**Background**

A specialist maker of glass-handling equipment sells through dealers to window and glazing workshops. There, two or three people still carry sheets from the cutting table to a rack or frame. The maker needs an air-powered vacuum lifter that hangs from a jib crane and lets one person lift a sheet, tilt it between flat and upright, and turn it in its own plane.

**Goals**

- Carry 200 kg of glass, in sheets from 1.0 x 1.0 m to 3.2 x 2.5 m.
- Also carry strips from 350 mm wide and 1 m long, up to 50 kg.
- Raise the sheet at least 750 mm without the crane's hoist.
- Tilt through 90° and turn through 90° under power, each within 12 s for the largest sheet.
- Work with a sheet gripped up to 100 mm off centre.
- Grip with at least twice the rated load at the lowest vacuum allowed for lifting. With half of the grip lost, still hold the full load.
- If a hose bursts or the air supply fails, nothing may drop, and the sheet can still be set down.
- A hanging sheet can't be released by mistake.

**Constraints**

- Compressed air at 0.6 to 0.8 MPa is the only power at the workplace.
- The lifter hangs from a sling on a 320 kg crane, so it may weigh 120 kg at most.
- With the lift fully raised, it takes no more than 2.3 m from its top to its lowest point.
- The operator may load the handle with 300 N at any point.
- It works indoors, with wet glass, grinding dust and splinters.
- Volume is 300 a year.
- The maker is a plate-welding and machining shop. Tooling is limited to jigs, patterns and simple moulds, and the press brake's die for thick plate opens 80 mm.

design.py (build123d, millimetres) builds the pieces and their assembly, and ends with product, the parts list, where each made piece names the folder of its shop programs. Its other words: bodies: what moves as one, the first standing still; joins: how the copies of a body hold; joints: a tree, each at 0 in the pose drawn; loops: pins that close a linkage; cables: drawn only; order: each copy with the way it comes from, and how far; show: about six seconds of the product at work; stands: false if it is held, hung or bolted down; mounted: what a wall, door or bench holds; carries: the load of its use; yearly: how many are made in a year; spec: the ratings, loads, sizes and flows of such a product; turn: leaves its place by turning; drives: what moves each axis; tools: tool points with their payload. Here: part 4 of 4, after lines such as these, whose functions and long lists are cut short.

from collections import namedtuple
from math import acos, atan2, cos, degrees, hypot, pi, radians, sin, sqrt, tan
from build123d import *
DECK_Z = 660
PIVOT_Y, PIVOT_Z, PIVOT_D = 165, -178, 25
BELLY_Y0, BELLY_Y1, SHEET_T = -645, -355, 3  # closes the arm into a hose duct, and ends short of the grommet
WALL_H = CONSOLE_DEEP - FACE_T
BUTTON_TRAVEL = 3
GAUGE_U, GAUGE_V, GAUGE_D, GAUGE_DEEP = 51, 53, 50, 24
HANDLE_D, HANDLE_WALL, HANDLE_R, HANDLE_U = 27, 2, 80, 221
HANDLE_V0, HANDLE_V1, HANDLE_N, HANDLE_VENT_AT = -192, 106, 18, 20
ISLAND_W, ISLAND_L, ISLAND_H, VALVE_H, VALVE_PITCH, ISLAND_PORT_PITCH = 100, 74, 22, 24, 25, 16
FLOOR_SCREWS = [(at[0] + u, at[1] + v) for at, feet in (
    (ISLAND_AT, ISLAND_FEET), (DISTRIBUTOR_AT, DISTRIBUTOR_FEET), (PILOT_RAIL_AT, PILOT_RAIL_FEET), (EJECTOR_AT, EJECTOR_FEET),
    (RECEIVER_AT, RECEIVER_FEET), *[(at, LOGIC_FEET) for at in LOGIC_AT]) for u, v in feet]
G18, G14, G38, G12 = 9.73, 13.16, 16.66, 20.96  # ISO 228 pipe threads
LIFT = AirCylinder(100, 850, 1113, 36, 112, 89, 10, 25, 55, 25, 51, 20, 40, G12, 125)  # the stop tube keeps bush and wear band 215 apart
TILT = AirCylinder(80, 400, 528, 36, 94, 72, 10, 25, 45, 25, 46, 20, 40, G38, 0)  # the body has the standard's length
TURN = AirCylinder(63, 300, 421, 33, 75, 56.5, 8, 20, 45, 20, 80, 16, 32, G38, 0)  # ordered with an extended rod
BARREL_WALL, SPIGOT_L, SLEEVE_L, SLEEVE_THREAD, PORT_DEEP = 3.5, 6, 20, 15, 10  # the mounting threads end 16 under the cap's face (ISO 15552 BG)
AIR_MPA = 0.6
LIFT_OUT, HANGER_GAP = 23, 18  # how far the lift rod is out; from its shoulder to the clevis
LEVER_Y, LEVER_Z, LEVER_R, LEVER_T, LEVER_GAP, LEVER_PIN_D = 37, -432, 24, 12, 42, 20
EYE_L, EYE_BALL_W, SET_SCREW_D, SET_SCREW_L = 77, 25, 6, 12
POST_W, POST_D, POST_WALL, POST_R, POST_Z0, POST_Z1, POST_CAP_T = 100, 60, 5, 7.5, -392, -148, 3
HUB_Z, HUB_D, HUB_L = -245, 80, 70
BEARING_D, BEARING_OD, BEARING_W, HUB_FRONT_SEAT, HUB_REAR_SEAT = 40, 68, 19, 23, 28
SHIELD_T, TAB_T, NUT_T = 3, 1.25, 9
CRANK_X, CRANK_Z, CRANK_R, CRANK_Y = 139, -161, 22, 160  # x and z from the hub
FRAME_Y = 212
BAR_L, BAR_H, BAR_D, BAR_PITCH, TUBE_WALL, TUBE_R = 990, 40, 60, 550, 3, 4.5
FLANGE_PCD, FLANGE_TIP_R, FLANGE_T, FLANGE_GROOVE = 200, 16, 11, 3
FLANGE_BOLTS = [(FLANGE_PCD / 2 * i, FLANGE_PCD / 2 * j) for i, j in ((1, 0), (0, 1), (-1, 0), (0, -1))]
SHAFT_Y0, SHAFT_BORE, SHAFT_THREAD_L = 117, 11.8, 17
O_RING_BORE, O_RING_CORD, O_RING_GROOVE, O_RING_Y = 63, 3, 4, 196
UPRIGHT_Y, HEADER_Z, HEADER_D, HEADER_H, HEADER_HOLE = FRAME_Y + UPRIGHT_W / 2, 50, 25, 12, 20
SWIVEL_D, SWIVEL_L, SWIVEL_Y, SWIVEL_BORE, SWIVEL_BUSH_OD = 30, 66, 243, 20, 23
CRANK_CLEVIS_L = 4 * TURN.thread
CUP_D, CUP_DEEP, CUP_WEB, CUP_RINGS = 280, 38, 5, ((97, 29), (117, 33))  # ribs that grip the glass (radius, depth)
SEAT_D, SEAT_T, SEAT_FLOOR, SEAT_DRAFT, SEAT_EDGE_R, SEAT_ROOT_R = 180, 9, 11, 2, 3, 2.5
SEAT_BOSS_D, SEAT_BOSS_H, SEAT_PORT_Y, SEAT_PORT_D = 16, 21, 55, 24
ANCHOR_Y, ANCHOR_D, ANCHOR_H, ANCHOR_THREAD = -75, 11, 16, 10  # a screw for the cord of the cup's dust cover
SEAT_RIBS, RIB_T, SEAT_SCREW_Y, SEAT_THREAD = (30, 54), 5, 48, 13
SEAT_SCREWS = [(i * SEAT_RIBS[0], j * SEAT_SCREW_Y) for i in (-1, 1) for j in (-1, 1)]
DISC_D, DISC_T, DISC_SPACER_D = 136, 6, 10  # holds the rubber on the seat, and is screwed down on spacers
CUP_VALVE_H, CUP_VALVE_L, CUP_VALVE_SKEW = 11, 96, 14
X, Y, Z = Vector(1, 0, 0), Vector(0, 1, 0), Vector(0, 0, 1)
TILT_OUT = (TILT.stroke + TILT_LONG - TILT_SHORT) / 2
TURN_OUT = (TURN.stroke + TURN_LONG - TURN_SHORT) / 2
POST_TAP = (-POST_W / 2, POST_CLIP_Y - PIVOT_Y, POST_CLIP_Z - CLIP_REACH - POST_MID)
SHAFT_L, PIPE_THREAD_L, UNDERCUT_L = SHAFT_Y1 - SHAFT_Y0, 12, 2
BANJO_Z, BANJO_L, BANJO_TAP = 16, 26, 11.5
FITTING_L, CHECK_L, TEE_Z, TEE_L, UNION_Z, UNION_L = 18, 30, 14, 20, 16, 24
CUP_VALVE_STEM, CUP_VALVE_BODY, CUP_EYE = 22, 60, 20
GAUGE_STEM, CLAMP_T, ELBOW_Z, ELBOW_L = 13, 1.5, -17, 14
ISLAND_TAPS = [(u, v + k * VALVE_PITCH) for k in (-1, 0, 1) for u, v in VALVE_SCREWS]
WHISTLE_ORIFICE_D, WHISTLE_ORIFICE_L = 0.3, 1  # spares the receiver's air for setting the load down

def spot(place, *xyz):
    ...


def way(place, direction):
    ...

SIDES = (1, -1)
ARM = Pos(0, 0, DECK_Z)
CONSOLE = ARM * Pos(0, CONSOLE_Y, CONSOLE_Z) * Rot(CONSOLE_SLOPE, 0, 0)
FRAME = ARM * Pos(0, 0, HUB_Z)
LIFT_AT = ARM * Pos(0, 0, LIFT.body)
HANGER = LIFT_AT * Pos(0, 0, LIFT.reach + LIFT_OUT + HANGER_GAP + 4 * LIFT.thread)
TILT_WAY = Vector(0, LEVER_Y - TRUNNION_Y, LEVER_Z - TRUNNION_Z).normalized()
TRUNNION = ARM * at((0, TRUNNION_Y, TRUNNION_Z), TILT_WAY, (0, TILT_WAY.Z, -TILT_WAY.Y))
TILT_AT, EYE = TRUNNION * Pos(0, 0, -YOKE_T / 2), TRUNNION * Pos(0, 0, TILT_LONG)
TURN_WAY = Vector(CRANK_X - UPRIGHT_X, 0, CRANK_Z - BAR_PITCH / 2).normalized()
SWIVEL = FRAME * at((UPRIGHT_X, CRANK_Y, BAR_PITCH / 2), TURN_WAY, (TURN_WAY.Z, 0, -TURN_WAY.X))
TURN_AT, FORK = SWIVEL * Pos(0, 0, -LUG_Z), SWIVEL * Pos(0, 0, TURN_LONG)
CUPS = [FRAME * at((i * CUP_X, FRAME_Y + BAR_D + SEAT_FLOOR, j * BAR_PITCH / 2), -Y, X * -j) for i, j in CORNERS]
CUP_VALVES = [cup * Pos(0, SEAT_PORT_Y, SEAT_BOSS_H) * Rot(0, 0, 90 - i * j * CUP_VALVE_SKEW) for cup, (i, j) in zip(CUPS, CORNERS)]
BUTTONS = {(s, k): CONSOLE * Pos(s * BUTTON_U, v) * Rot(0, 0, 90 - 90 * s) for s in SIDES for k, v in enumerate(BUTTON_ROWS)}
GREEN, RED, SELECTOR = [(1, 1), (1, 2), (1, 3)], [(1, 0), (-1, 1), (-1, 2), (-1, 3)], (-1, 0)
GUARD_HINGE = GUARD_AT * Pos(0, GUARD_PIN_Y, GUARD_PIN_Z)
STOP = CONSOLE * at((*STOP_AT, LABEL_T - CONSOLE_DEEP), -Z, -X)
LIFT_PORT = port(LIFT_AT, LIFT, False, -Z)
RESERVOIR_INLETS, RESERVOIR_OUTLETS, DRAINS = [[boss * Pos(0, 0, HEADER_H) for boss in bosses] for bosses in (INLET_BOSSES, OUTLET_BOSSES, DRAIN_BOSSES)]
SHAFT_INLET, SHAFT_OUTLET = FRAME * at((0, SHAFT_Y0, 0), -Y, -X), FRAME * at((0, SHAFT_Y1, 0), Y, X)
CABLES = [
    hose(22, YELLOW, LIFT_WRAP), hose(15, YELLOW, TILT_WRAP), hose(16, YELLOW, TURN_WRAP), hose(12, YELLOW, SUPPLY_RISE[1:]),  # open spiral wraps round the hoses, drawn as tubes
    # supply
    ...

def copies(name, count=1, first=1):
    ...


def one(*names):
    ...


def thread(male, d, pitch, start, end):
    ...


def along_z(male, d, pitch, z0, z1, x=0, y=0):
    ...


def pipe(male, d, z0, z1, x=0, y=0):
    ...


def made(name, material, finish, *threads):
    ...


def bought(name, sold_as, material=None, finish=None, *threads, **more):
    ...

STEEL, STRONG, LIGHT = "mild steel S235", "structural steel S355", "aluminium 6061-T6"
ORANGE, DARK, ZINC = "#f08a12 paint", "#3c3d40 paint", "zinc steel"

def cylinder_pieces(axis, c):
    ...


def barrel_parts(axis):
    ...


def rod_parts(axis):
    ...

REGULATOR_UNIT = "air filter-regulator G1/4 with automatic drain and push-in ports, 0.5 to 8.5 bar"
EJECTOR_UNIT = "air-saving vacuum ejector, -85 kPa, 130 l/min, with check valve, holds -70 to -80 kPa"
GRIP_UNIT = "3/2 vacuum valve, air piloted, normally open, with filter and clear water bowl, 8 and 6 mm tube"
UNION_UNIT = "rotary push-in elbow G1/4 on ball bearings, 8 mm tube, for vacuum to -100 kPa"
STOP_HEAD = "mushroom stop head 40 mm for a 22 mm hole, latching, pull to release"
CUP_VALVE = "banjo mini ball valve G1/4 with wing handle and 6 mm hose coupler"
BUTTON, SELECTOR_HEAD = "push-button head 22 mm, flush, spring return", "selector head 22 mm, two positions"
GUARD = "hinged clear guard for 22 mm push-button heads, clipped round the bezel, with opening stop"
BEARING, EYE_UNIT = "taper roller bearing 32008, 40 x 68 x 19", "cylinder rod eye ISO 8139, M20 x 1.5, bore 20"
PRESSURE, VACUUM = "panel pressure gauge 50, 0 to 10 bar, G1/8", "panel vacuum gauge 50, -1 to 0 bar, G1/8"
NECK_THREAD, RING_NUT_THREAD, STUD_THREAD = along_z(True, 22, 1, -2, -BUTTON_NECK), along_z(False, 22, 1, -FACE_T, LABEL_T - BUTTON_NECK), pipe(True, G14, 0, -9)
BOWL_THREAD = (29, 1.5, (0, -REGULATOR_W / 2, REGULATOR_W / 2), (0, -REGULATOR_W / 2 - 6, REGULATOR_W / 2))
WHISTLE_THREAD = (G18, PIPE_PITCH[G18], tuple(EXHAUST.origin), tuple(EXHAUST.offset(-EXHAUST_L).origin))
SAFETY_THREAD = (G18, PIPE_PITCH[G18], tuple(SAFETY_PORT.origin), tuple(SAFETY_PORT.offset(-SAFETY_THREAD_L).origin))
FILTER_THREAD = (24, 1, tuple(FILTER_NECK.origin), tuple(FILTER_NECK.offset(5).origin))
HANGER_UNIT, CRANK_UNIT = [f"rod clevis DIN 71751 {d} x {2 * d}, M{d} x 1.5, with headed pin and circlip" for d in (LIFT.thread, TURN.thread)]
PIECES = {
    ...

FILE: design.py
    **made("Post", STEEL, ORANGE, thread(False, 5, 0.8, POST_TAP, Vector(POST_TAP) + X * POST_WALL)),
    **made("Post cap", STEEL, ORANGE), **made("Pivot tube", STRONG, ORANGE), **made("Hub", STRONG, ORANGE),
    **made("Lever", STEEL, ORANGE, thread(False, SET_SCREW_D, 1, *[(LEVER_Y - r, LEVER_Z, LEVER_T / 2) for r in (LEVER_R, LEVER_PIN_D / 2)])), **made("Crank", STEEL, ORANGE),
    **made("Upper bar", STEEL, ORANGE), **made("Lower bar", STEEL, ORANGE), **made("Upright", STEEL, ORANGE), **made("Rail", STEEL, ORANGE),
    **made("Centre plate", STEEL, ORANGE), **made("Swivel boss", STEEL, ORANGE),
    **made("Header boss", STEEL, ORANGE, pipe(False, G14, HEADER_H, -TUBE_WALL)),
    **made("Shaft", STRONG, "blackened steel", along_z(True, BEARING_D, 1.5, 0, SHAFT_THREAD_L), pipe(False, G14, 0, PIPE_THREAD_L), pipe(False, G14, SHAFT_L, SHAFT_L - PIPE_THREAD_L)),
    **made("Shaft flange", STEEL, "blackened steel", *[along_z(False, 8, 1.25, FLANGE_T, 0, *p) for p in FLANGE_BOLTS]),
    **made("Swivel bracket", LIGHT, "anodised aluminium"),
    **made("Cup seat", "aluminium A356", "aluminium", pipe(False, G14, SEAT_BOSS_H, SEAT_BOSS_H - PIPE_THREAD_L, 0, SEAT_PORT_Y), *[along_z(False, 6, 1, 0, SEAT_THREAD, *p) for p in SEAT_SCREWS],
           along_z(False, 5, 0.8, ANCHOR_H, ANCHOR_H - ANCHOR_THREAD, 0, ANCHOR_Y)),
    **made("Cup", "rubber NBR", "#ece8e4 rubber"), **made("Cup disc", "aluminium 5052-H32", "aluminium"),

    **cylinder_pieces("Lift", LIFT), **cylinder_pieces("Tilt", TILT), **cylinder_pieces("Turn", TURN),
    **bought("Hanger clevis", HANGER_UNIT, "steel C45", ZINC, along_z(False, 20, 1.5, -80, -40)),
    **bought("Crank clevis", CRANK_UNIT, "steel C45", ZINC, along_z(False, 16, 1.5, -CRANK_CLEVIS_L, -32)),
    **bought("Hanger pin", HANGER_UNIT, "hardened shaft steel", ZINC), **bought("Hanger circlip", HANGER_UNIT, "spring steel", "blackened spring steel", flexible=True),
    **bought("Crank pin", CRANK_UNIT, "hardened shaft steel", ZINC),
    **bought("Rod eye", EYE_UNIT, "steel C45", ZINC, along_z(False, 20, 1.5, -EYE_L, 33 - EYE_L)),
    **bought("Rod eye ball", EYE_UNIT, "bearing steel 100Cr6", "chrome"),
    **bought("Circlip 20", "shaft circlip DIN 471 20 x 1.2, groove 19 x 1.3", "spring steel", "blackened spring steel", flexible=True),
    **bought("Circlip 16", CRANK_UNIT, "spring steel", "blackened spring steel", flexible=True),
    **bought("Hub circlip", "bore circlip DIN 472 68 x 2.5, groove 71 x 2.65", "spring steel", "blackened spring steel", flexible=True),
    **bought("Pivot bush", "flanged bronze bush 25 x 28 x 16.5, PTFE lined", "phosphor bronze", "bronze"),
    **bought("Trunnion bush", "flanged bronze bush 16 x 18 x 17, PTFE lined", "phosphor bronze", "bronze"),
    **bought("Swivel bush", "flanged bronze bush 20 x 23 x 16.5, PTFE lined", "phosphor bronze", "bronze"),
    **bought("Crank bush", "flanged bronze bush 16 x 18 x 12, PTFE lined", "phosphor bronze", "bronze"),
    **bought("Bearing cup", BEARING, "bearing steel 100Cr6", "ground steel", grams=89),
    **bought("Bearing cone", BEARING, "bearing steel 100Cr6", "ground steel", grams=181),
    **bought("Shaft seal", f"ORING {O_RING_BORE}x{O_RING_CORD}", "rubber NBR", "black rubber"),
    **bought("Cross pin", "slotted spring pin ISO 8752 5 x 35, heavy duty", "spring steel", "oiled spring steel"),
    **bought("Bearing shield", "support washer 40 x 67 x 3", "spring steel", "blackened steel"),
    **bought("Lock washer", "lock washer MB8", "steel DC01", "blackened steel"),
    **bought("Shaft nut", "bearing lock nut KM8, M40 x 1.5", "steel C45", "blackened steel", along_z(False, BEARING_D, 1.5, 0, NUT_T)),
    **bought("Trunnion screw", "shoulder screw ISO 7379 16 x 25, M12", "alloy steel 42CrMo4", ZINC, along_z(True, 12, 1.75, 0, -18)),
    **bought("Disc spacer", "aluminium round spacer M6 x 5, plain, outside 10", LIGHT, "aluminium"),
    **bought("Pivot washer", "thick washer 10.5 x 34 x 3", STEEL, ZINC),
    **bought("Rod nut M20", "ISO4035 M20x1.5"), **bought("Rod nut M16", "ISO4035 M16x1.5"),
    **bought("Cup bolt", "ISO4017 M10x75"), **bought("Cup nut", "ISO7040 M10"), **bought("Cup washer", "ISO7089 M10"),
    **bought("Pivot bolt", "ISO4017 M10x20"), **bought("Flange bolt", "ISO4017 M8x20"), **bought("Disc screw", "ISO10642 M6x20"),
    **bought("Lift screw", "ISO4762 M10x25"), **bought("Lift washer", "ISO7089 M10"), **bought("Yoke screw", "ISO4762 M10x45"), **bought("Block screw", "ISO4762 M8x25"),
    **bought("Bracket screw", "ISO4762 M8x30"), **bought("Clip screw", "ISO4762 M5x8"), **bought("Regulator screw", "ISO4762 M5x12"),
    **bought("Floor stud", "STUD M4x15"), **bought("Floor nut", "ISO10511 M4"), **bought("Panel stud", "STUD M5x12"),
    **bought("Plate stud", "STUD M4x20"), **bought("Plate nut", "ISO10511 M4"), **bought("Anchor screw", "ISO7380 M5x8", finish=ZINC),
    **bought("Panel screw", "ISO7380 M5x12", finish=ZINC), **bought("Rivet", "RIVET 3x3"), **bought("Set screw", "ISO4026 M6x12"),
    **bought("Standoff", "hexagon standoff M5 x 95, tapped at both ends", "free-cutting steel 11SMnPb30", ZINC, along_z(False, 5, 0.8, 0, 12), along_z(False, 5, 0.8, WALL_H - SHEET_T, WALL_H - SHEET_T - 12)),
    **bought("Tube plug", "ribbed end plug for tube 60 x 40 x 3", "LDPE", "black plastic"),
    **bought("Grommet", "rubber grommet 60 x 52, for 8 mm plate", "rubber EPDM", "black rubber"),
    **bought("Hose clip", "nylon P-clip for 8 mm hose", "PA6", "black plastic"),
    **bought("Supply clamp", "nylon P-clip for 10 mm hose, strain relief", "PA6", "black plastic"),
    **bought("Duct edging", "rubber grommet strip for 3 mm sheet", "rubber EPDM", "black rubber"),
    **bought("Inlet grommet", "rubber grommet for a 12 mm hole, 12 x 8, 3 mm panel", "rubber", "black rubber"),
    **bought("Conduit bush", "ribbed nylon end bush for 16 mm conduit", "PA6", "black plastic"),
    **bought("Lift check valve", "pilot-operated check valve with meter-out throttle and gauge port (0.3 mm orifice), G1/2, 8 mm tube", "brass C360", "black plastic", pipe(True, G12, 0, -PORT_DEEP), grams=140),
    **bought("Tilt check valve", "pilot-operated check valve with meter-out throttle, G3/8, 8 mm tube", "brass C360", "black plastic", pipe(True, G38, 0, -PORT_DEEP), grams=95),
    **bought("Turn check valve", "pilot-operated check valve with meter-out throttle, G3/8, 6 mm tube", "brass C360", "black plastic", pipe(True, G38, 0, -PORT_DEEP), grams=92),
    **{name: entry for name, size in (("Fitting seal", "G1/4"), ("Banjo seal", "G1/4"), ("Port seal", "G3/8"), ("Check valve seal", "G1/2"))
       for name, entry in bought(name, f"sealing ring for {size} fittings", "rubber NBR", "black rubber").items()},
    **bought("Breather", "one-way exhaust throttle with sintered silencer, G1/2", "sintered bronze", "blackened steel", pipe(True, G12, 0, -PORT_DEEP), grams=55),
    **bought("Union spindle", UNION_UNIT, "brass C360", "nickel", STUD_THREAD, grams=35), **bought("Union body", UNION_UNIT, "brass C360", "nickel", grams=40),
    **bought("Straight fitting", "push-in connector G1/4, 8 mm tube", "brass C360", "nickel", STUD_THREAD, grams=22),
    **bought("Reservoir check valve", "vacuum check valve G1/4, 8 mm tube, flow from thread to tube, opens at 1 kPa", "brass C360", "nickel", STUD_THREAD, grams=35),
    **bought("Drain plug", "taper screw plug DIN906 R1/4, steel, hexagon socket 7", STEEL, ZINC, pipe(True, G14, 0, -10)),
    **bought("Shaft tee", "push-in branch tee G1/4, 8 mm tube, with 4 mm gauge port", "brass C360", "black plastic", STUD_THREAD, grams=28),
    **bought("Pilot tee", "plug-in tee with 4 mm stem, 4 mm tube", "acetal (POM)", "black plastic"),
    **bought("Gauge tee", "push-in run tee with 4 mm stem, 4 mm tube", "acetal (POM)", "black plastic"),
    **bought("Grip valve", GRIP_UNIT, "aluminium A380", "dark grey paint", thread(True, *FILTER_THREAD), grams=190),
    **bought("Vacuum filter bowl", GRIP_UNIT, "PC", "clear", thread(False, *FILTER_THREAD)), **bought("Vacuum filter element", GRIP_UNIT, "HDPE", "white plastic"),
    **bought("Cup valve", CUP_VALVE, "brass CW617N", "nickel"),
    **bought("Cup valve handle", CUP_VALVE, "PA6", "#b3202a plastic"), **bought("Cup coupler", CUP_VALVE, "acetal (POM)", "black plastic"),
    **bought("Banjo bolt", "hollow banjo screw G1/4, hexagon socket 6", "brass C360", "nickel", pipe(True, G14, -CUP_EYE + 2, -CUP_EYE - 9)),
    **bought("Valve base", "three-station valve manifold with push-in ports and silencers", LIGHT, "aluminium", *[along_z(False, 3, 0.5, ISLAND_H, ISLAND_H - 8, *p) for p in ISLAND_TAPS], grams=360),
    **bought("Motion valve", "5/3 air valve, exhaust centre, air piloted, 10 bar, 700 l/min", "aluminium A380", "light grey paint", grams=150),
    **bought("Lift throttle", "sandwich plate with one-way throttle, meter-in", LIGHT, "anodised aluminium", grams=35),
    **bought("Valve screw", "ISO4762 M3x30"), **bought("Lift valve screw", "ISO4762 M3x40"),
    **bought("Regulator", REGULATOR_UNIT, "aluminium A380", "dark grey paint", thread(True, *BOWL_THREAD), grams=210), **bought("Regulator bowl", REGULATOR_UNIT, "PC", "clear", thread(False, *BOWL_THREAD)),
    **bought("Regulator element", REGULATOR_UNIT, "HDPE", "white plastic"),
    **bought("Distributor", "air distributor block, three 8 mm and one 4 mm push-in ports", LIGHT, "anodised aluminium", grams=95),
    **bought("Pilot rail", "air distributor block, one 8 mm and eight 4 mm push-in ports", LIGHT, "anodised aluminium", grams=125),
    **bought("Receiver", "air receiver 0.3 l, 10 bar, with inlet check valve", LIGHT, "anodised aluminium", thread(False, *SAFETY_THREAD)),
    **bought("Safety valve", "safety relief valve R1/8 with pull knob, 9 bar", "brass C360", "brass", thread(True, *SAFETY_THREAD)),
    **bought("Ejector", EJECTOR_UNIT, LIGHT, "blue paint", grams=190), **bought("Ejector silencer", EJECTOR_UNIT, "HDPE", "white plastic"),
    **bought("Vacuum valve", "vacuum-sensing 5/2 diverter valve, idle outlet vented, set to -60 kPa, 4 mm tube, second outlet G1/8", "aluminium A380", "light grey paint", thread(False, *WHISTLE_THREAD), grams=60),
    **bought("Whistle", f"air whistle G1/8, 90 dB, with {WHISTLE_ORIFICE_D} mm orifice", "brass C360", "brass", thread(True, *WHISTLE_THREAD)),
    **bought("Load valve", "pressure-sensing 3/2 valve, normally open, set to shut at 1.7 bar, 4 mm tube", "aluminium A380", "light grey paint", grams=60),
    **bought("Grip latch", "bistable 3/2 air valve, air piloted, dominant reset, 4 mm tube", "aluminium A380", "light grey paint", grams=55),
    **bought("Stop bezel", STOP_HEAD, "zinc", "chrome", NECK_THREAD, grams=25), **bought("Stop button", STOP_HEAD, "PA6", "#d8353c plastic"),
    **bought("Stop valve", "3/2 panel dump valve for 22 mm heads, normally open, 8 mm tube, 700 l/min, with ring nut and silencer", "aluminium A380", "light grey paint", RING_NUT_THREAD, grams=120),
    **bought("Button bezel", BUTTON, "zinc", "chrome", NECK_THREAD, grams=25),
    **bought("Green button", BUTTON, "PA6", "#2f6b4a plastic"), **bought("Red button", BUTTON, "PA6", "#d8353c plastic"),
    **bought("Guard ring", GUARD, "PA6", "black plastic"), **bought("Guard flap", GUARD, "PC", "clear"),
    **bought("Selector bezel", SELECTOR_HEAD, "zinc", "chrome", NECK_THREAD, grams=25), **bought("Selector knob", SELECTOR_HEAD, "PA6", "black plastic"),
    **bought("Button valve", "3/2 panel valve for 22 mm heads, 4 mm tube, with ring nut and silencer", "aluminium A380", "light grey paint", RING_NUT_THREAD, grams=60),
    **{name: entry for kind, unit in (("Pressure", PRESSURE), ("Vacuum", VACUUM)) for name, entry in {
        **bought(f"{kind} gauge", unit, "steel DC01", "black paint", pipe(True, G18, -GAUGE_DEEP, -GAUGE_DEEP - GAUGE_STEM), grams=85),
        **bought(f"{kind} dial", unit, "aluminium 1050-H14", "white paint"), **bought(f"{kind} pointer", unit, "aluminium 1050-H14", "black paint")}.items()},
    **bought("Gauge clamp", "U-clamp for 50 mm panel gauges", "steel DC01", ZINC),
    **bought("Gauge elbow", "push-in elbow G1/8 female, 4 mm tube", "brass C360", "nickel", pipe(False, G18, 0, -10.5)),
}

ARM_WELDMENT = [*copies("Arm side", 2), *copies("End wall", 2), *copies("Handle stay", 2), *copies("Handle cap", 2), *one("Deck", "Belly plate", "Console tray", "Handle")]
FLOOR_UNITS = [*[one(name) for name in ("Valve base", "Distributor", "Pilot rail", "Load valve", "Grip latch")], one("Ejector", "Ejector silencer")]
REGULATOR_PARTS = one("Regulator", "Regulator bowl", "Regulator element")
STUDS, FLOOR_NUTS = [*copies("Floor stud", len(FLOOR_SCREWS)), *copies("Panel stud", 8)], copies("Floor nut", len(FLOOR_SCREWS))
VALVE_FIXINGS = [*copies("Lift valve screw", 2), *copies("Valve screw", 4)]
CONTROLS = dict(zip(("up button", "upright button", "level button", "release button", "down button", "flat button", "quarter button", "grip selector"), (*GREEN, *RED, SELECTOR)))
HEADS = dict(zip(CONTROLS, zip([*copies("Button bezel", 7), "Selector bezel-1"], [*copies("Green button", 3), *copies("Red button", 4), "Selector knob-1"])))
GAUGE_UNITS = [one(f"{kind} gauge", f"{kind} dial", f"{kind} pointer") for kind in ("Pressure", "Vacuum")]
BODIES = {
    "hanger": [*rod_parts("Lift"), *one("Rod nut M20", "Hanger clevis")],
    "arm": [*ARM_WELDMENT, *barrel_parts("Lift"), *copies("Lift screw", 4), *copies("Lift washer", 4), *one("Lift check valve", "Check valve seal", "Breather", "Grommet", "Hose clip", "Clip screw", "Tilt pin", "Faceplate", "Gauge panel", "Data plate"),
            *copies("Pivot washer", 2), *copies("Pivot bolt", 2), *copies("Trunnion block", 2), *copies("Trunnion bush", 2), *copies("Block screw", 4),
            *[c for unit in (*FLOOR_UNITS, *GAUGE_UNITS) for c in unit], *[bezel for bezel, _ in HEADS.values()], *STUDS, *FLOOR_NUTS, *copies("Standoff", 8), *copies("Panel screw", 8),
            *copies("Motion valve", 3), *VALVE_FIXINGS, *REGULATOR_PARTS, *copies("Regulator screw", 2), "Clip screw-3",
            *one("Vacuum valve", "Whistle", "Gauge tee", "Receiver", "Safety valve", "Lift throttle", "Supply clamp", "Duct edging", "Inlet grommet", "Stop bezel", "Stop valve", "Guard ring"),
            *copies("Legend plate", 8), *copies("Button valve", 8), *copies("Rivet", 4), *copies("Gauge clamp", 2), *copies("Gauge elbow", 2)],
    "carrier": [*one("Post", "Pivot tube", "Hub", "Crank", "Crank bush", "Lever pin"), "Hose clip-2", "Clip screw-2", *copies("Post cap", 2), *copies("Lever", 2), *copies("Pivot bush", 2),
                *copies("Bearing cup", 2), *copies("Hub circlip", 2), *copies("Eye spacer", 2), *copies("Circlip 20", 2), *copies("Set screw", 2)],
    "frame": [*one("Upper bar", "Lower bar", "Centre plate", "Swivel boss", "Shaft", "Shaft flange", "Shaft seal", "Bearing shield", "Lock washer", "Shaft nut", "Union spindle", "Shaft tee", "Pilot tee"),
              *[c for name in ("Upright", "Rail", "Conduit", "Swivel bush", "Bearing cone", "Reservoir check valve", "Straight fitting", "Drain plug",
                               "Grip valve", "Vacuum filter bowl", "Vacuum filter element") for c in copies(name, 2)],
              *[c for name in ("Tube plug", "Flange bolt", "Conduit bush", "Plate stud", "Plate nut", "Cup seat", "Cup", "Cup disc", "Cup bolt", "Cup nut", "Anchor screw",
                               "Cup valve", "Cup coupler", "Banjo bolt") for c in copies(name, 4)],
              *copies("Header boss", 6), *copies("Fitting seal", 6), *copies("Cup sleeve", 8), *copies("Cup washer", 8), *copies("Banjo seal", 8), *copies("Disc screw", 16), *copies("Disc spacer", 16)],
    "union body": one("Union body"),
    "tilt barrel": [*barrel_parts("Tilt"), "Trunnion yoke-1", *copies("Yoke screw", 4), *copies("Trunnion screw", 2), *copies("Tilt check valve", 2), *copies("Port seal", 2)],
    "tilt rod": [*rod_parts("Tilt"), "Rod nut M20-2", *one("Rod eye", "Rod eye ball")],
    "turn barrel": [*barrel_parts("Turn"), *one("Swivel bracket", "Swivel pin", "Cross pin"), "Pivot washer-3", "Pivot bolt-3", *copies("Bracket screw", 4),
                    *copies("Turn check valve", 2), *copies("Port seal", 2, 3)],
    "turn rod": [*rod_parts("Turn"), *one("Rod nut M16", "Crank clevis", "Crank pin", "Circlip 16")],
    "hanger pin": one("Hanger pin", "Hanger circlip"),
    **{name: [cap] for name, (_, cap) in HEADS.items()},
    "stop button": one("Stop button"),
    "release guard": one("Guard flap"),
    **{f"cup valve {k}": [f"Cup valve handle-{k}"] for k in (1, 2, 3, 4)},
}


def joined(kind, a, *others):
    return [[a, b, kind] for b in others]


# All welds are MAG fillet or flare welds; those of the uprights and their bosses are leak tested, and the uprights are then waxed inside through their drains.
# The cup sleeves are welded in their chamfers and dressed flush. The shaft's flange has a 5 mm fillet at the head and a 3 mm groove weld in front.
# Nuts are lock nuts or jam nuts; screws in tapped holes go in with medium thread locker, gauge elbows, safety valve and drain plugs with thread sealant.
JOINS = [
    *[j for side in copies("Arm side", 2) for j in joined("weld", side, *one("Deck", "Belly plate", "Console tray"))],
    *joined("weld", "Console tray-1", *copies("End wall", 2)), *joined("press", "Console tray-1", *STUDS),
    *[j for stay in copies("Handle stay", 2) for j in joined("weld", stay, "End wall-2", "Console tray-1", "Belly plate-1")],
    *joined("weld", "Handle-1", *copies("Handle stay", 2), *copies("Handle cap", 2)),
    *joined("weld", "Post-1", *one("Hub", "Pivot tube", "Crank"), *copies("Post cap", 2), *copies("Lever", 2)),
    *[j for k in (1, 2) for j in joined("weld", f"Upright-{k}", *one("Upper bar", "Lower bar", "Centre plate"), *copies("Rail", 2), f"Conduit-{k}", *copies("Header boss", 6)[k - 1::2])],
    *joined("weld", "Upper bar-1", *copies("Cup sleeve", 4)), *joined("weld", "Lower bar-1", *copies("Cup sleeve", 4, 5)),
    *joined("weld", "Centre plate-1", *copies("Rail", 2)), *joined("weld", "Upper bar-1", "Swivel boss-1"), *joined("weld", "Shaft-1", "Shaft flange-1"),
    *joined("press", "Pivot tube-1", *copies("Pivot bush", 2)), *joined("press", "Swivel boss-1", *copies("Swivel bush", 2)), *joined("press", "Crank-1", "Crank bush-1"),
    *[[f"Trunnion block-{k}", f"Trunnion bush-{k}", "press"] for k in (1, 2)],
    *joined("press", "Hub-1", *copies("Bearing cup", 2)), *joined("snap", "Hub-1", *copies("Hub circlip", 2)),
    *joined("press", "Shaft-1", *copies("Bearing cone", 2)),  # each cone is drawn as one with its rollers
    *joined("press", "Upper bar-1", "Tube plug-1", "Tube plug-3"), *joined("press", "Lower bar-1", "Tube plug-2", "Tube plug-4"),
    *[j for axis in ("Lift", "Tilt", "Turn") for j in joined("press", *one(f"{axis} front cap", f"{axis} rod bush", f"{axis} rod seal"))],
    *[j for kind in ("Pressure", "Vacuum") for j in joined("press", *one(f"{kind} gauge", f"{kind} dial", f"{kind} pointer"))],  # the pointers stand at working pressure
    *joined("press", "Grip valve-1", "Pilot tee-1"), *joined("press", "Vacuum valve-1", "Gauge tee-1"),  # held by the push-in port's collet
    *joined("press", HEADS["release button"][0], "Guard ring-1"),
    *joined("press", "Regulator-1", "Regulator element-1"), *[[f"Grip valve-{k}", f"Vacuum filter element-{k}", "press"] for k in (1, 2)],
    *joined("press", "Centre plate-1", *copies("Plate stud", 4)), *[j for k in (1, 2) for j in joined("press", f"Conduit-{k}", *copies("Conduit bush", 2, 2 * k - 1))],
    *joined("press", "Swivel bracket-1", *one("Swivel pin", "Cross pin")),
    *joined("snap", "Lever pin-1", *copies("Circlip 20", 2)), *joined("snap", "Crank pin-1", "Circlip 16-1"), *joined("snap", "Hanger pin-1", "Hanger circlip-1"),
    *joined("crimp", "Rod eye-1", "Rod eye ball-1"),  # the eye is swaged round its ball, which turns in it and is drawn fast
]


def put(names, direction=None, travel=40):
    step = {"put": [names] if isinstance(names, str) else list(names)}
    return step if direction is None else {**step, "from": [round(v, 4) for v in direction], "travel": travel}


def both_sides(name, direction, travel=40, first=1):
    return [put(copy, direction * s, travel) for copy, s in zip(copies(name, 2, first), SIDES)]


def group(name, *steps):
    return {"group": name, "steps": list(steps)}


FACE, SLOPE = way(CONSOLE, Z), way(CONSOLE, Y)
TILT_SIDE, TURN_SIDE = way(TILT_AT, X), way(TURN_AT, X)


def cup_steps(k):
    inward = way(CUPS[k - 1], Y)
    return [
        group(f"cup {k}", put(f"Cup seat-{k}"), put(f"Cup-{k}", Y), put(copies("Disc spacer", 4, 4 * k - 3), Y), put(f"Cup disc-{k}", Y, 60), put(copies("Disc screw", 4, 4 * k - 3), Y)),
        put(f"@cup {k}", Y, 80), put(f"Anchor screw-{k}", -Y), *both_sides("Cup washer", inward, 20, 2 * k - 1), put(f"Cup bolt-{k}", -inward, 80), put(f"Cup nut-{k}", inward),
        put(f"Banjo seal-{2 * k - 1}", -Y, 60), put([f"Cup valve-{k}", f"Cup valve handle-{k}", f"Cup coupler-{k}"], -Y, 60), put(f"Banjo seal-{2 * k}", -Y, 60), put(f"Banjo bolt-{k}", -Y, 60)]


def reservoir_steps(k, s):
    return [group(f"reservoir {k}", put(f"Upright-{k}"), put(f"Conduit-{k}", X * s, 70), put([f"Header boss-{k}", f"Header boss-{k + 2}"], X * -s), put(f"Header boss-{k + 4}", Y)),
            put(f"@reservoir {k}", X * s)]


def bar_steps(bar, first, direction):
    return [group(bar, put(f"{bar}-1"), put(copies("Cup sleeve", 4, first), direction, 50)), put(f"@{bar}", direction)]


ORDER = [
    put("Deck-1"), *both_sides("Arm side", X), put("Belly plate-1", -Z),
    group("console box", put("Console tray-1"), put(STUDS, -FACE), *both_sides("End wall", SLOPE)),
    put("@console box", FACE, 60), put(copies("Handle stay", 2), -SLOPE, 120),
    group("handle", put("Handle-1"), put(copies("Handle cap", 2), SLOPE)), put("@handle", FACE),
    put("Duct edging-1", FACE, 120), put("Inlet grommet-1", FACE, 120), put(REGULATOR_PARTS, X, 120), put("Supply clamp-1", X), put([*copies("Regulator screw", 2), "Clip screw-3"], X),
    put("Grommet-1", Z), put("Hose clip-1", -Z, 80), put("Clip screw-1", -Z, 80),
    put([*barrel_parts("Lift"), *rod_parts("Lift")], Z), put(copies("Lift washer", 4), -Z, 80), put(copies("Lift screw", 4), -Z, 80), put("Check valve seal-1", X), put(one("Lift check valve", "Breather"), X),
    put("Rod nut M20-1", Z, 60), put("Hanger clevis-1", Z), put("Hanger pin-1", -Y, 60), put("Hanger circlip-1", Y, 15),
    group("carrier", put("Post-1"), put("Hub-1", Y, 80), put("Pivot tube-1", X, 180), *both_sides("Post cap", Z), put(copies("Lever", 2), -Y), put("Crank-1", X),
          *both_sides("Pivot bush", X), put("Crank bush-1", -Y), *both_sides("Hub circlip", -Y),
          *both_sides("Bearing cup", -Y), put("Hose clip-2", -X), put("Clip screw-2", -X)),
    put("@carrier", -Z, 120), put("Tilt pin-1", X, 200), *both_sides("Pivot washer", X), *both_sides("Pivot bolt", X),

    group("frame",
          put("Centre plate-1"), put(copies("Plate stud", 4), -Y), *both_sides("Rail", Z), *reservoir_steps(1, 1), *reservoir_steps(2, -1),
          *bar_steps("Upper bar", 1, Z), *bar_steps("Lower bar", 5, -Z), put("Swivel boss-1", Y, 80),
          *both_sides("Swivel bush", Y), put(copies("Tube plug", 2), X), put(copies("Tube plug", 2, 3), -X),
          *both_sides("Fitting seal", -X, 20, 3), *both_sides("Fitting seal", -X, 20, 5), *both_sides("Reservoir check valve", -X, 20), *both_sides("Straight fitting", -X, 20),
          # the rear cone is pressed on the shaft on the bench, and passes through the centre plate; the O-ring goes on afterwards, over the cone
          group("shaft", put("Shaft-1"), put("Shaft flange-1", -Y, 130), put("Bearing cone-2", -Y, 90)), put("@shaft", Y, 130), put(copies("Flange bolt", 4), -Y), put("Shaft seal-1", -Y, 100),
          *both_sides("Conduit bush", X, 14), *both_sides("Conduit bush", X, 14, 3), put(copies("Drain plug", 2), Y),
          put("Fitting seal-2", Y), put("Shaft tee-1", Y),
          *[put([f"Grip valve-{k}", f"Vacuum filter bowl-{k}", f"Vacuum filter element-{k}"], Y, 60) for k in (1, 2)], put(copies("Plate nut", 4), Y, 70),
          {"put": ["Pilot tee-1"], "path": [[0, 0, 6.5], [0, 40, 0]]}),
    put("@frame", Y, 120), put("Bearing cone-1", -Y), put("Bearing shield-1", -Y), put("Lock washer-1", -Y), put("Shaft nut-1", -Y), put("Fitting seal-1", -Y), put(one("Union spindle", "Union body"), -Y),
    *[step for k, s in zip((1, 2), SIDES) for step in (group(f"block {k}", put(f"Trunnion block-{k}"), put(f"Trunnion bush-{k}", X * -s)), put(f"@block {k}", Z))],
    put(copies("Block screw", 4), -Z, 80),
    group("tilt cylinder", put([*barrel_parts("Tilt"), *rod_parts("Tilt")]), put("Trunnion yoke-1", TILT_WAY, 500), put(copies("Yoke screw", 4), TILT_WAY, 60),
          put(copies("Port seal", 2), TILT_SIDE), put(copies("Tilt check valve", 2), TILT_SIDE), put("Rod nut M20-2", TILT_WAY, 60), put(one("Rod eye", "Rod eye ball"), TILT_WAY)),
    put("@tilt cylinder", -TILT_WAY, 620), *both_sides("Trunnion screw", X, 60),
    put(copies("Eye spacer", 2), -Z, 60), put("Lever pin-1", X, 90), *both_sides("Circlip 20", -X, 20), put(copies("Set screw", 2), -Y, 20),
    group("swivel", put("Swivel bracket-1"), put("Swivel pin-1", Y), put("Cross pin-1", TURN_SIDE, 60)),
    group("turn cylinder", put([*barrel_parts("Turn"), *rod_parts("Turn")]), put("@swivel", TURN_WAY, 430), put(copies("Bracket screw", 4), TURN_WAY, 60),
          put(copies("Port seal", 2, 3), TURN_SIDE), put(copies("Turn check valve", 2), TURN_SIDE), put("Rod nut M16-1", TURN_WAY, 60), put("Crank clevis-1", TURN_WAY)),
    {"put": ["@turn cylinder"], "turn": {"at": list(SWIVEL.position), "axis": [0, 1, 0], "angle": -7}, "path": [[0, -75, 0], [200, 0, 0]]}, put("Pivot washer-3", Y), put("Pivot bolt-3", Y),
    put("Crank pin-1", -Y, 60), put("Circlip 16-1", Y, 15),
    *[step for k in (1, 2, 3, 4) for step in cup_steps(k)],
    group("alarm", put("Vacuum valve-1"), put("Whistle-1", SLOPE, 20), put("Gauge tee-1", X, 20)), put("@alarm", FACE, 120),
    group("receiver", put("Receiver-1"), put("Safety valve-1", -X, 20)), put("@receiver", FACE, 120),
    *[put(unit, FACE, 120) for unit in FLOOR_UNITS], put(FLOOR_NUTS, FACE, 120), put(copies("Standoff", 8), FACE, 120),
    put("Lift throttle-1", FACE, 100), put(copies("Motion valve", 3), FACE, 100), put(VALVE_FIXINGS, FACE, 100), put(one("Stop bezel", "Stop button"), -FACE), put("Stop valve-1", FACE, 100),
    group("face", put("Faceplate-1"), put(copies("Legend plate", 8), FACE), *[put(head, FACE) for head in HEADS.values()], put(copies("Button valve", 8), -FACE),
          put(one("Guard ring", "Guard flap"), FACE)),
    put("@face", FACE, 80),
    group("gauges", put("Gauge panel-1"), put("Data plate-1", FACE), put(copies("Rivet", 4), FACE), *[put(unit, FACE, 60) for unit in GAUGE_UNITS],
          put(copies("Gauge clamp", 2), -FACE, 60), put(copies("Gauge elbow", 2), -FACE)),
    put("@gauges", FACE, 80), put(copies("Panel screw", 8), FACE),
]


def xyz(vector):
    return [round(v, 4) for v in vector]


def joint(name, kind, on, moves, place, axis, span=None, **more):
    entry = {"name": name, "type": kind, "on": on, "moves": moves, "at": xyz(place.position), "axis": xyz(axis), **more}
    return {**entry, "range": [round(v, 2) for v in span]} if span else entry


def pull(c):
    """Newtons on the rod side of the piston."""
    return AIR_MPA * pi / 4 * (c.bore ** 2 - c.rod ** 2)


PAYLOAD_KG = 200

product = {
    "name": "Pneumatic vacuum glass lifter, 200 kg, with tilt and turn",
    "yearly": 300,
    "pieces": PIECES,
    "bodies": BODIES,
    "joins": JOINS,
    "joints": [
        {**joint("lift", "turn-slide", "hanger", "arm", LIFT_AT, -Z), "range": {"slide": [-LIFT_OUT, LIFT.stroke - LIFT_OUT]}},  # the barrel also swivels on its rod, by hand; the supply hose allows about one turn
        joint("tilt", "hinge", "arm", "carrier", ARM * Pos(0, PIVOT_Y, PIVOT_Z), -X, (0, 90)),
        joint("turn", "hinge", "carrier", "frame", FRAME * Pos(0, PIVOT_Y), Y, (0, 90)),
        joint("tilt trunnion", "hinge", "arm", "tilt barrel", TRUNNION, X),
        joint("tilt stroke", "slide", "tilt barrel", "tilt rod", TILT_AT, TILT_WAY, (-TILT_OUT, TILT.stroke - TILT_OUT)),
        joint("turn swivel", "hinge", "frame", "turn barrel", SWIVEL * Pos(0, SWIVEL_Y - CRANK_Y), Y),
        joint("turn stroke", "slide", "turn barrel", "turn rod", TURN_AT, TURN_WAY, (-TURN_OUT, TURN.stroke - TURN_OUT)),
        joint("union", "hinge", "frame", "union body", SHAFT_INLET * Pos(0, 0, UNION_Z), Y, slack=True),  # it swivels freely, and its hose keeps it still on the carrier
        joint("hanger pin", "hinge", "hanger", "hanger pin", HANGER, Y, slack=True),
        # a spring in each button valve sends its button back
        *[joint(name, "slide", "arm", name, BUTTONS[k], -FACE, (0, BUTTON_TRAVEL), holds_by="hand") for name, k in CONTROLS.items() if k != SELECTOR],
        joint("grip selector", "hinge", "arm", "grip selector", BUTTONS[SELECTOR], FACE, (0, 90), holds_by=list(HEADS["grip selector"])),
        joint("stop button", "slide", "arm", "stop button", STOP, FACE, (0, BUTTON_TRAVEL), holds_by=one("Stop button", "Stop bezel")),
        # drawn lifted by hand, for a press on the button; hinged on its upper side, the guard falls shut on the sloping face
        joint("release guard", "hinge", "arm", "release guard", GUARD_HINGE, X, (0, 90), holds_by="hand"),
        # a quarter turn shuts a cup off; the ball that the handle turns isn't drawn
        *[joint(f"cup valve {k}", "hinge", "frame", f"cup valve {k}", valve * Pos(CUP_VALVE_STEM, 0, CUP_VALVE_H + 14), -Y, (0, 90), holds_by=[f"Cup valve handle-{k}", f"Cup valve-{k}"])
          for k, valve in enumerate(CUP_VALVES, 1)],
    ],
    "loops": [
        {"between": ["tilt rod", "carrier"], "at": xyz(EYE.position), "axis": [1, 0, 0]},
        {"between": ["turn rod", "carrier"], "at": xyz(FORK.position), "axis": [0, 1, 0]},
    ],
    # rated at 0.6 MPa and peak at 0.8 MPa, on the piston's rod side and the shortest lever arm: 149 mm for tilt, 143 mm for turn; the check valves in the ports are the brakes
    "drives": [
        {"joint": "lift.slide", "by": ["Lift barrel-1", "Lift piston-1"], "rated": 4400, "peak": 5890, "speed": 150, "brake": True},
        {"joint": "tilt", "by": ["Tilt barrel-1", "Tilt piston-1"], "rated": 400, "peak": 540, "speed": 15, "brake": True},
        {"joint": "turn", "by": ["Turn barrel-1", "Turn piston-1"], "rated": 240, "peak": 320, "speed": 18, "brake": True},
    ],
    # the load is taken at the free lips, 14 mm further out than a gripped sheet lies
    "tools": [{"on": "Centre plate-1", "at": [0, FRAME_Y + BAR_D + SEAT_FLOOR + CUP_DEEP, DECK_Z + HUB_Z], "payload_kg": PAYLOAD_KG}],
    "cables": CABLES,
    "order": ORDER,
    "show": [
        {"move": {"tilt": 90, "lift.turn": 0}, "seconds": 1.3},  # cups face down
        {"move": {"turn": 90, "union": -90, "lift.slide": 320, "lift.turn": 0}, "seconds": 1.4},  # down on to the sheet
        {"move": {"grip selector": 90, "lift.turn": 0}, "seconds": 0.3},  # grip
        {"move": {"lift.slide": -20, "lift.turn": 0}, "seconds": 1},
        {"move": {"tilt": 0, "lift.turn": 30}, "seconds": 1.3},  # the sheet is stood up and swung round
        {"move": {"turn": 0, "union": 0, "lift.slide": 0, "lift.turn": 0}, "seconds": 1.3},
    ],
    "carries": [{"on": copies("Cup seat", 4), "newtons": round(9.81 * PAYLOAD_KG)}],
    "stands": False,
    "mounted": ["Hanger clevis-1"],  # it hangs by its pin in the crane's sling, and swings there until it is plumb
    "spec": {
        "grams": 90000,
        "work": [{"drive": f"{axis} stroke", "by": "fluid", "out": axis, "travel": 90, "newtons": 1000 * torque, "rated": round(pull(c))} for axis, c, torque in (("tilt", TILT, 330), ("turn", TURN, 200))],
        "loads": [{"in": f"{axis} barrel-1", "bar": 8} for axis in ("Lift", "Tilt", "Turn")] + [{"on": "Handle-1", "newtons": 300, "way": xyz(-FACE), "at": xyz(spot(CONSOLE, HANDLE_U, HANDLE_V1 - 50, HANDLE_N))}],
        # all but the first are vacuum passages, 0.6 bar under the outside air and not over it
        "flows": [
            {"of": "air", "bar": 6, "in": xyz(spot(LIFT_PORT, BANJO_L - 3, 0, BANJO_Z)), "out": xyz(spot(LIFT_AT, LIFT.bore / 3, 0, -LIFT.cap - SPIGOT_L - 10)), "bore": 4},
            {"of": "air", "bar": 0.6, "in": xyz(spot(SHAFT_INLET, UNION_L - 3, 0, UNION_Z)), "out": xyz(spot(SHAFT_OUTLET, TEE_L - 3, 0, TEE_Z)), "bore": 4},
            {"of": "air", "bar": 0.6, "in": xyz(spot(RESERVOIR_OUTLETS[0], 0, 0, FITTING_L - 3)), "out": xyz(spot(RESERVOIR_INLETS[0], 0, 0, CHECK_L - 3)), "bore": 4},
            {"of": "air", "bar": 0.6, "in": xyz(spot(CUP_VALVES[0], CUP_VALVE_L - 3, 0, CUP_VALVE_H)), "out": xyz(spot(CUPS[0], 0, SEAT_PORT_Y, -CUP_WEB - DISC_T / 2)), "bore": 3},
        ],
    },
}
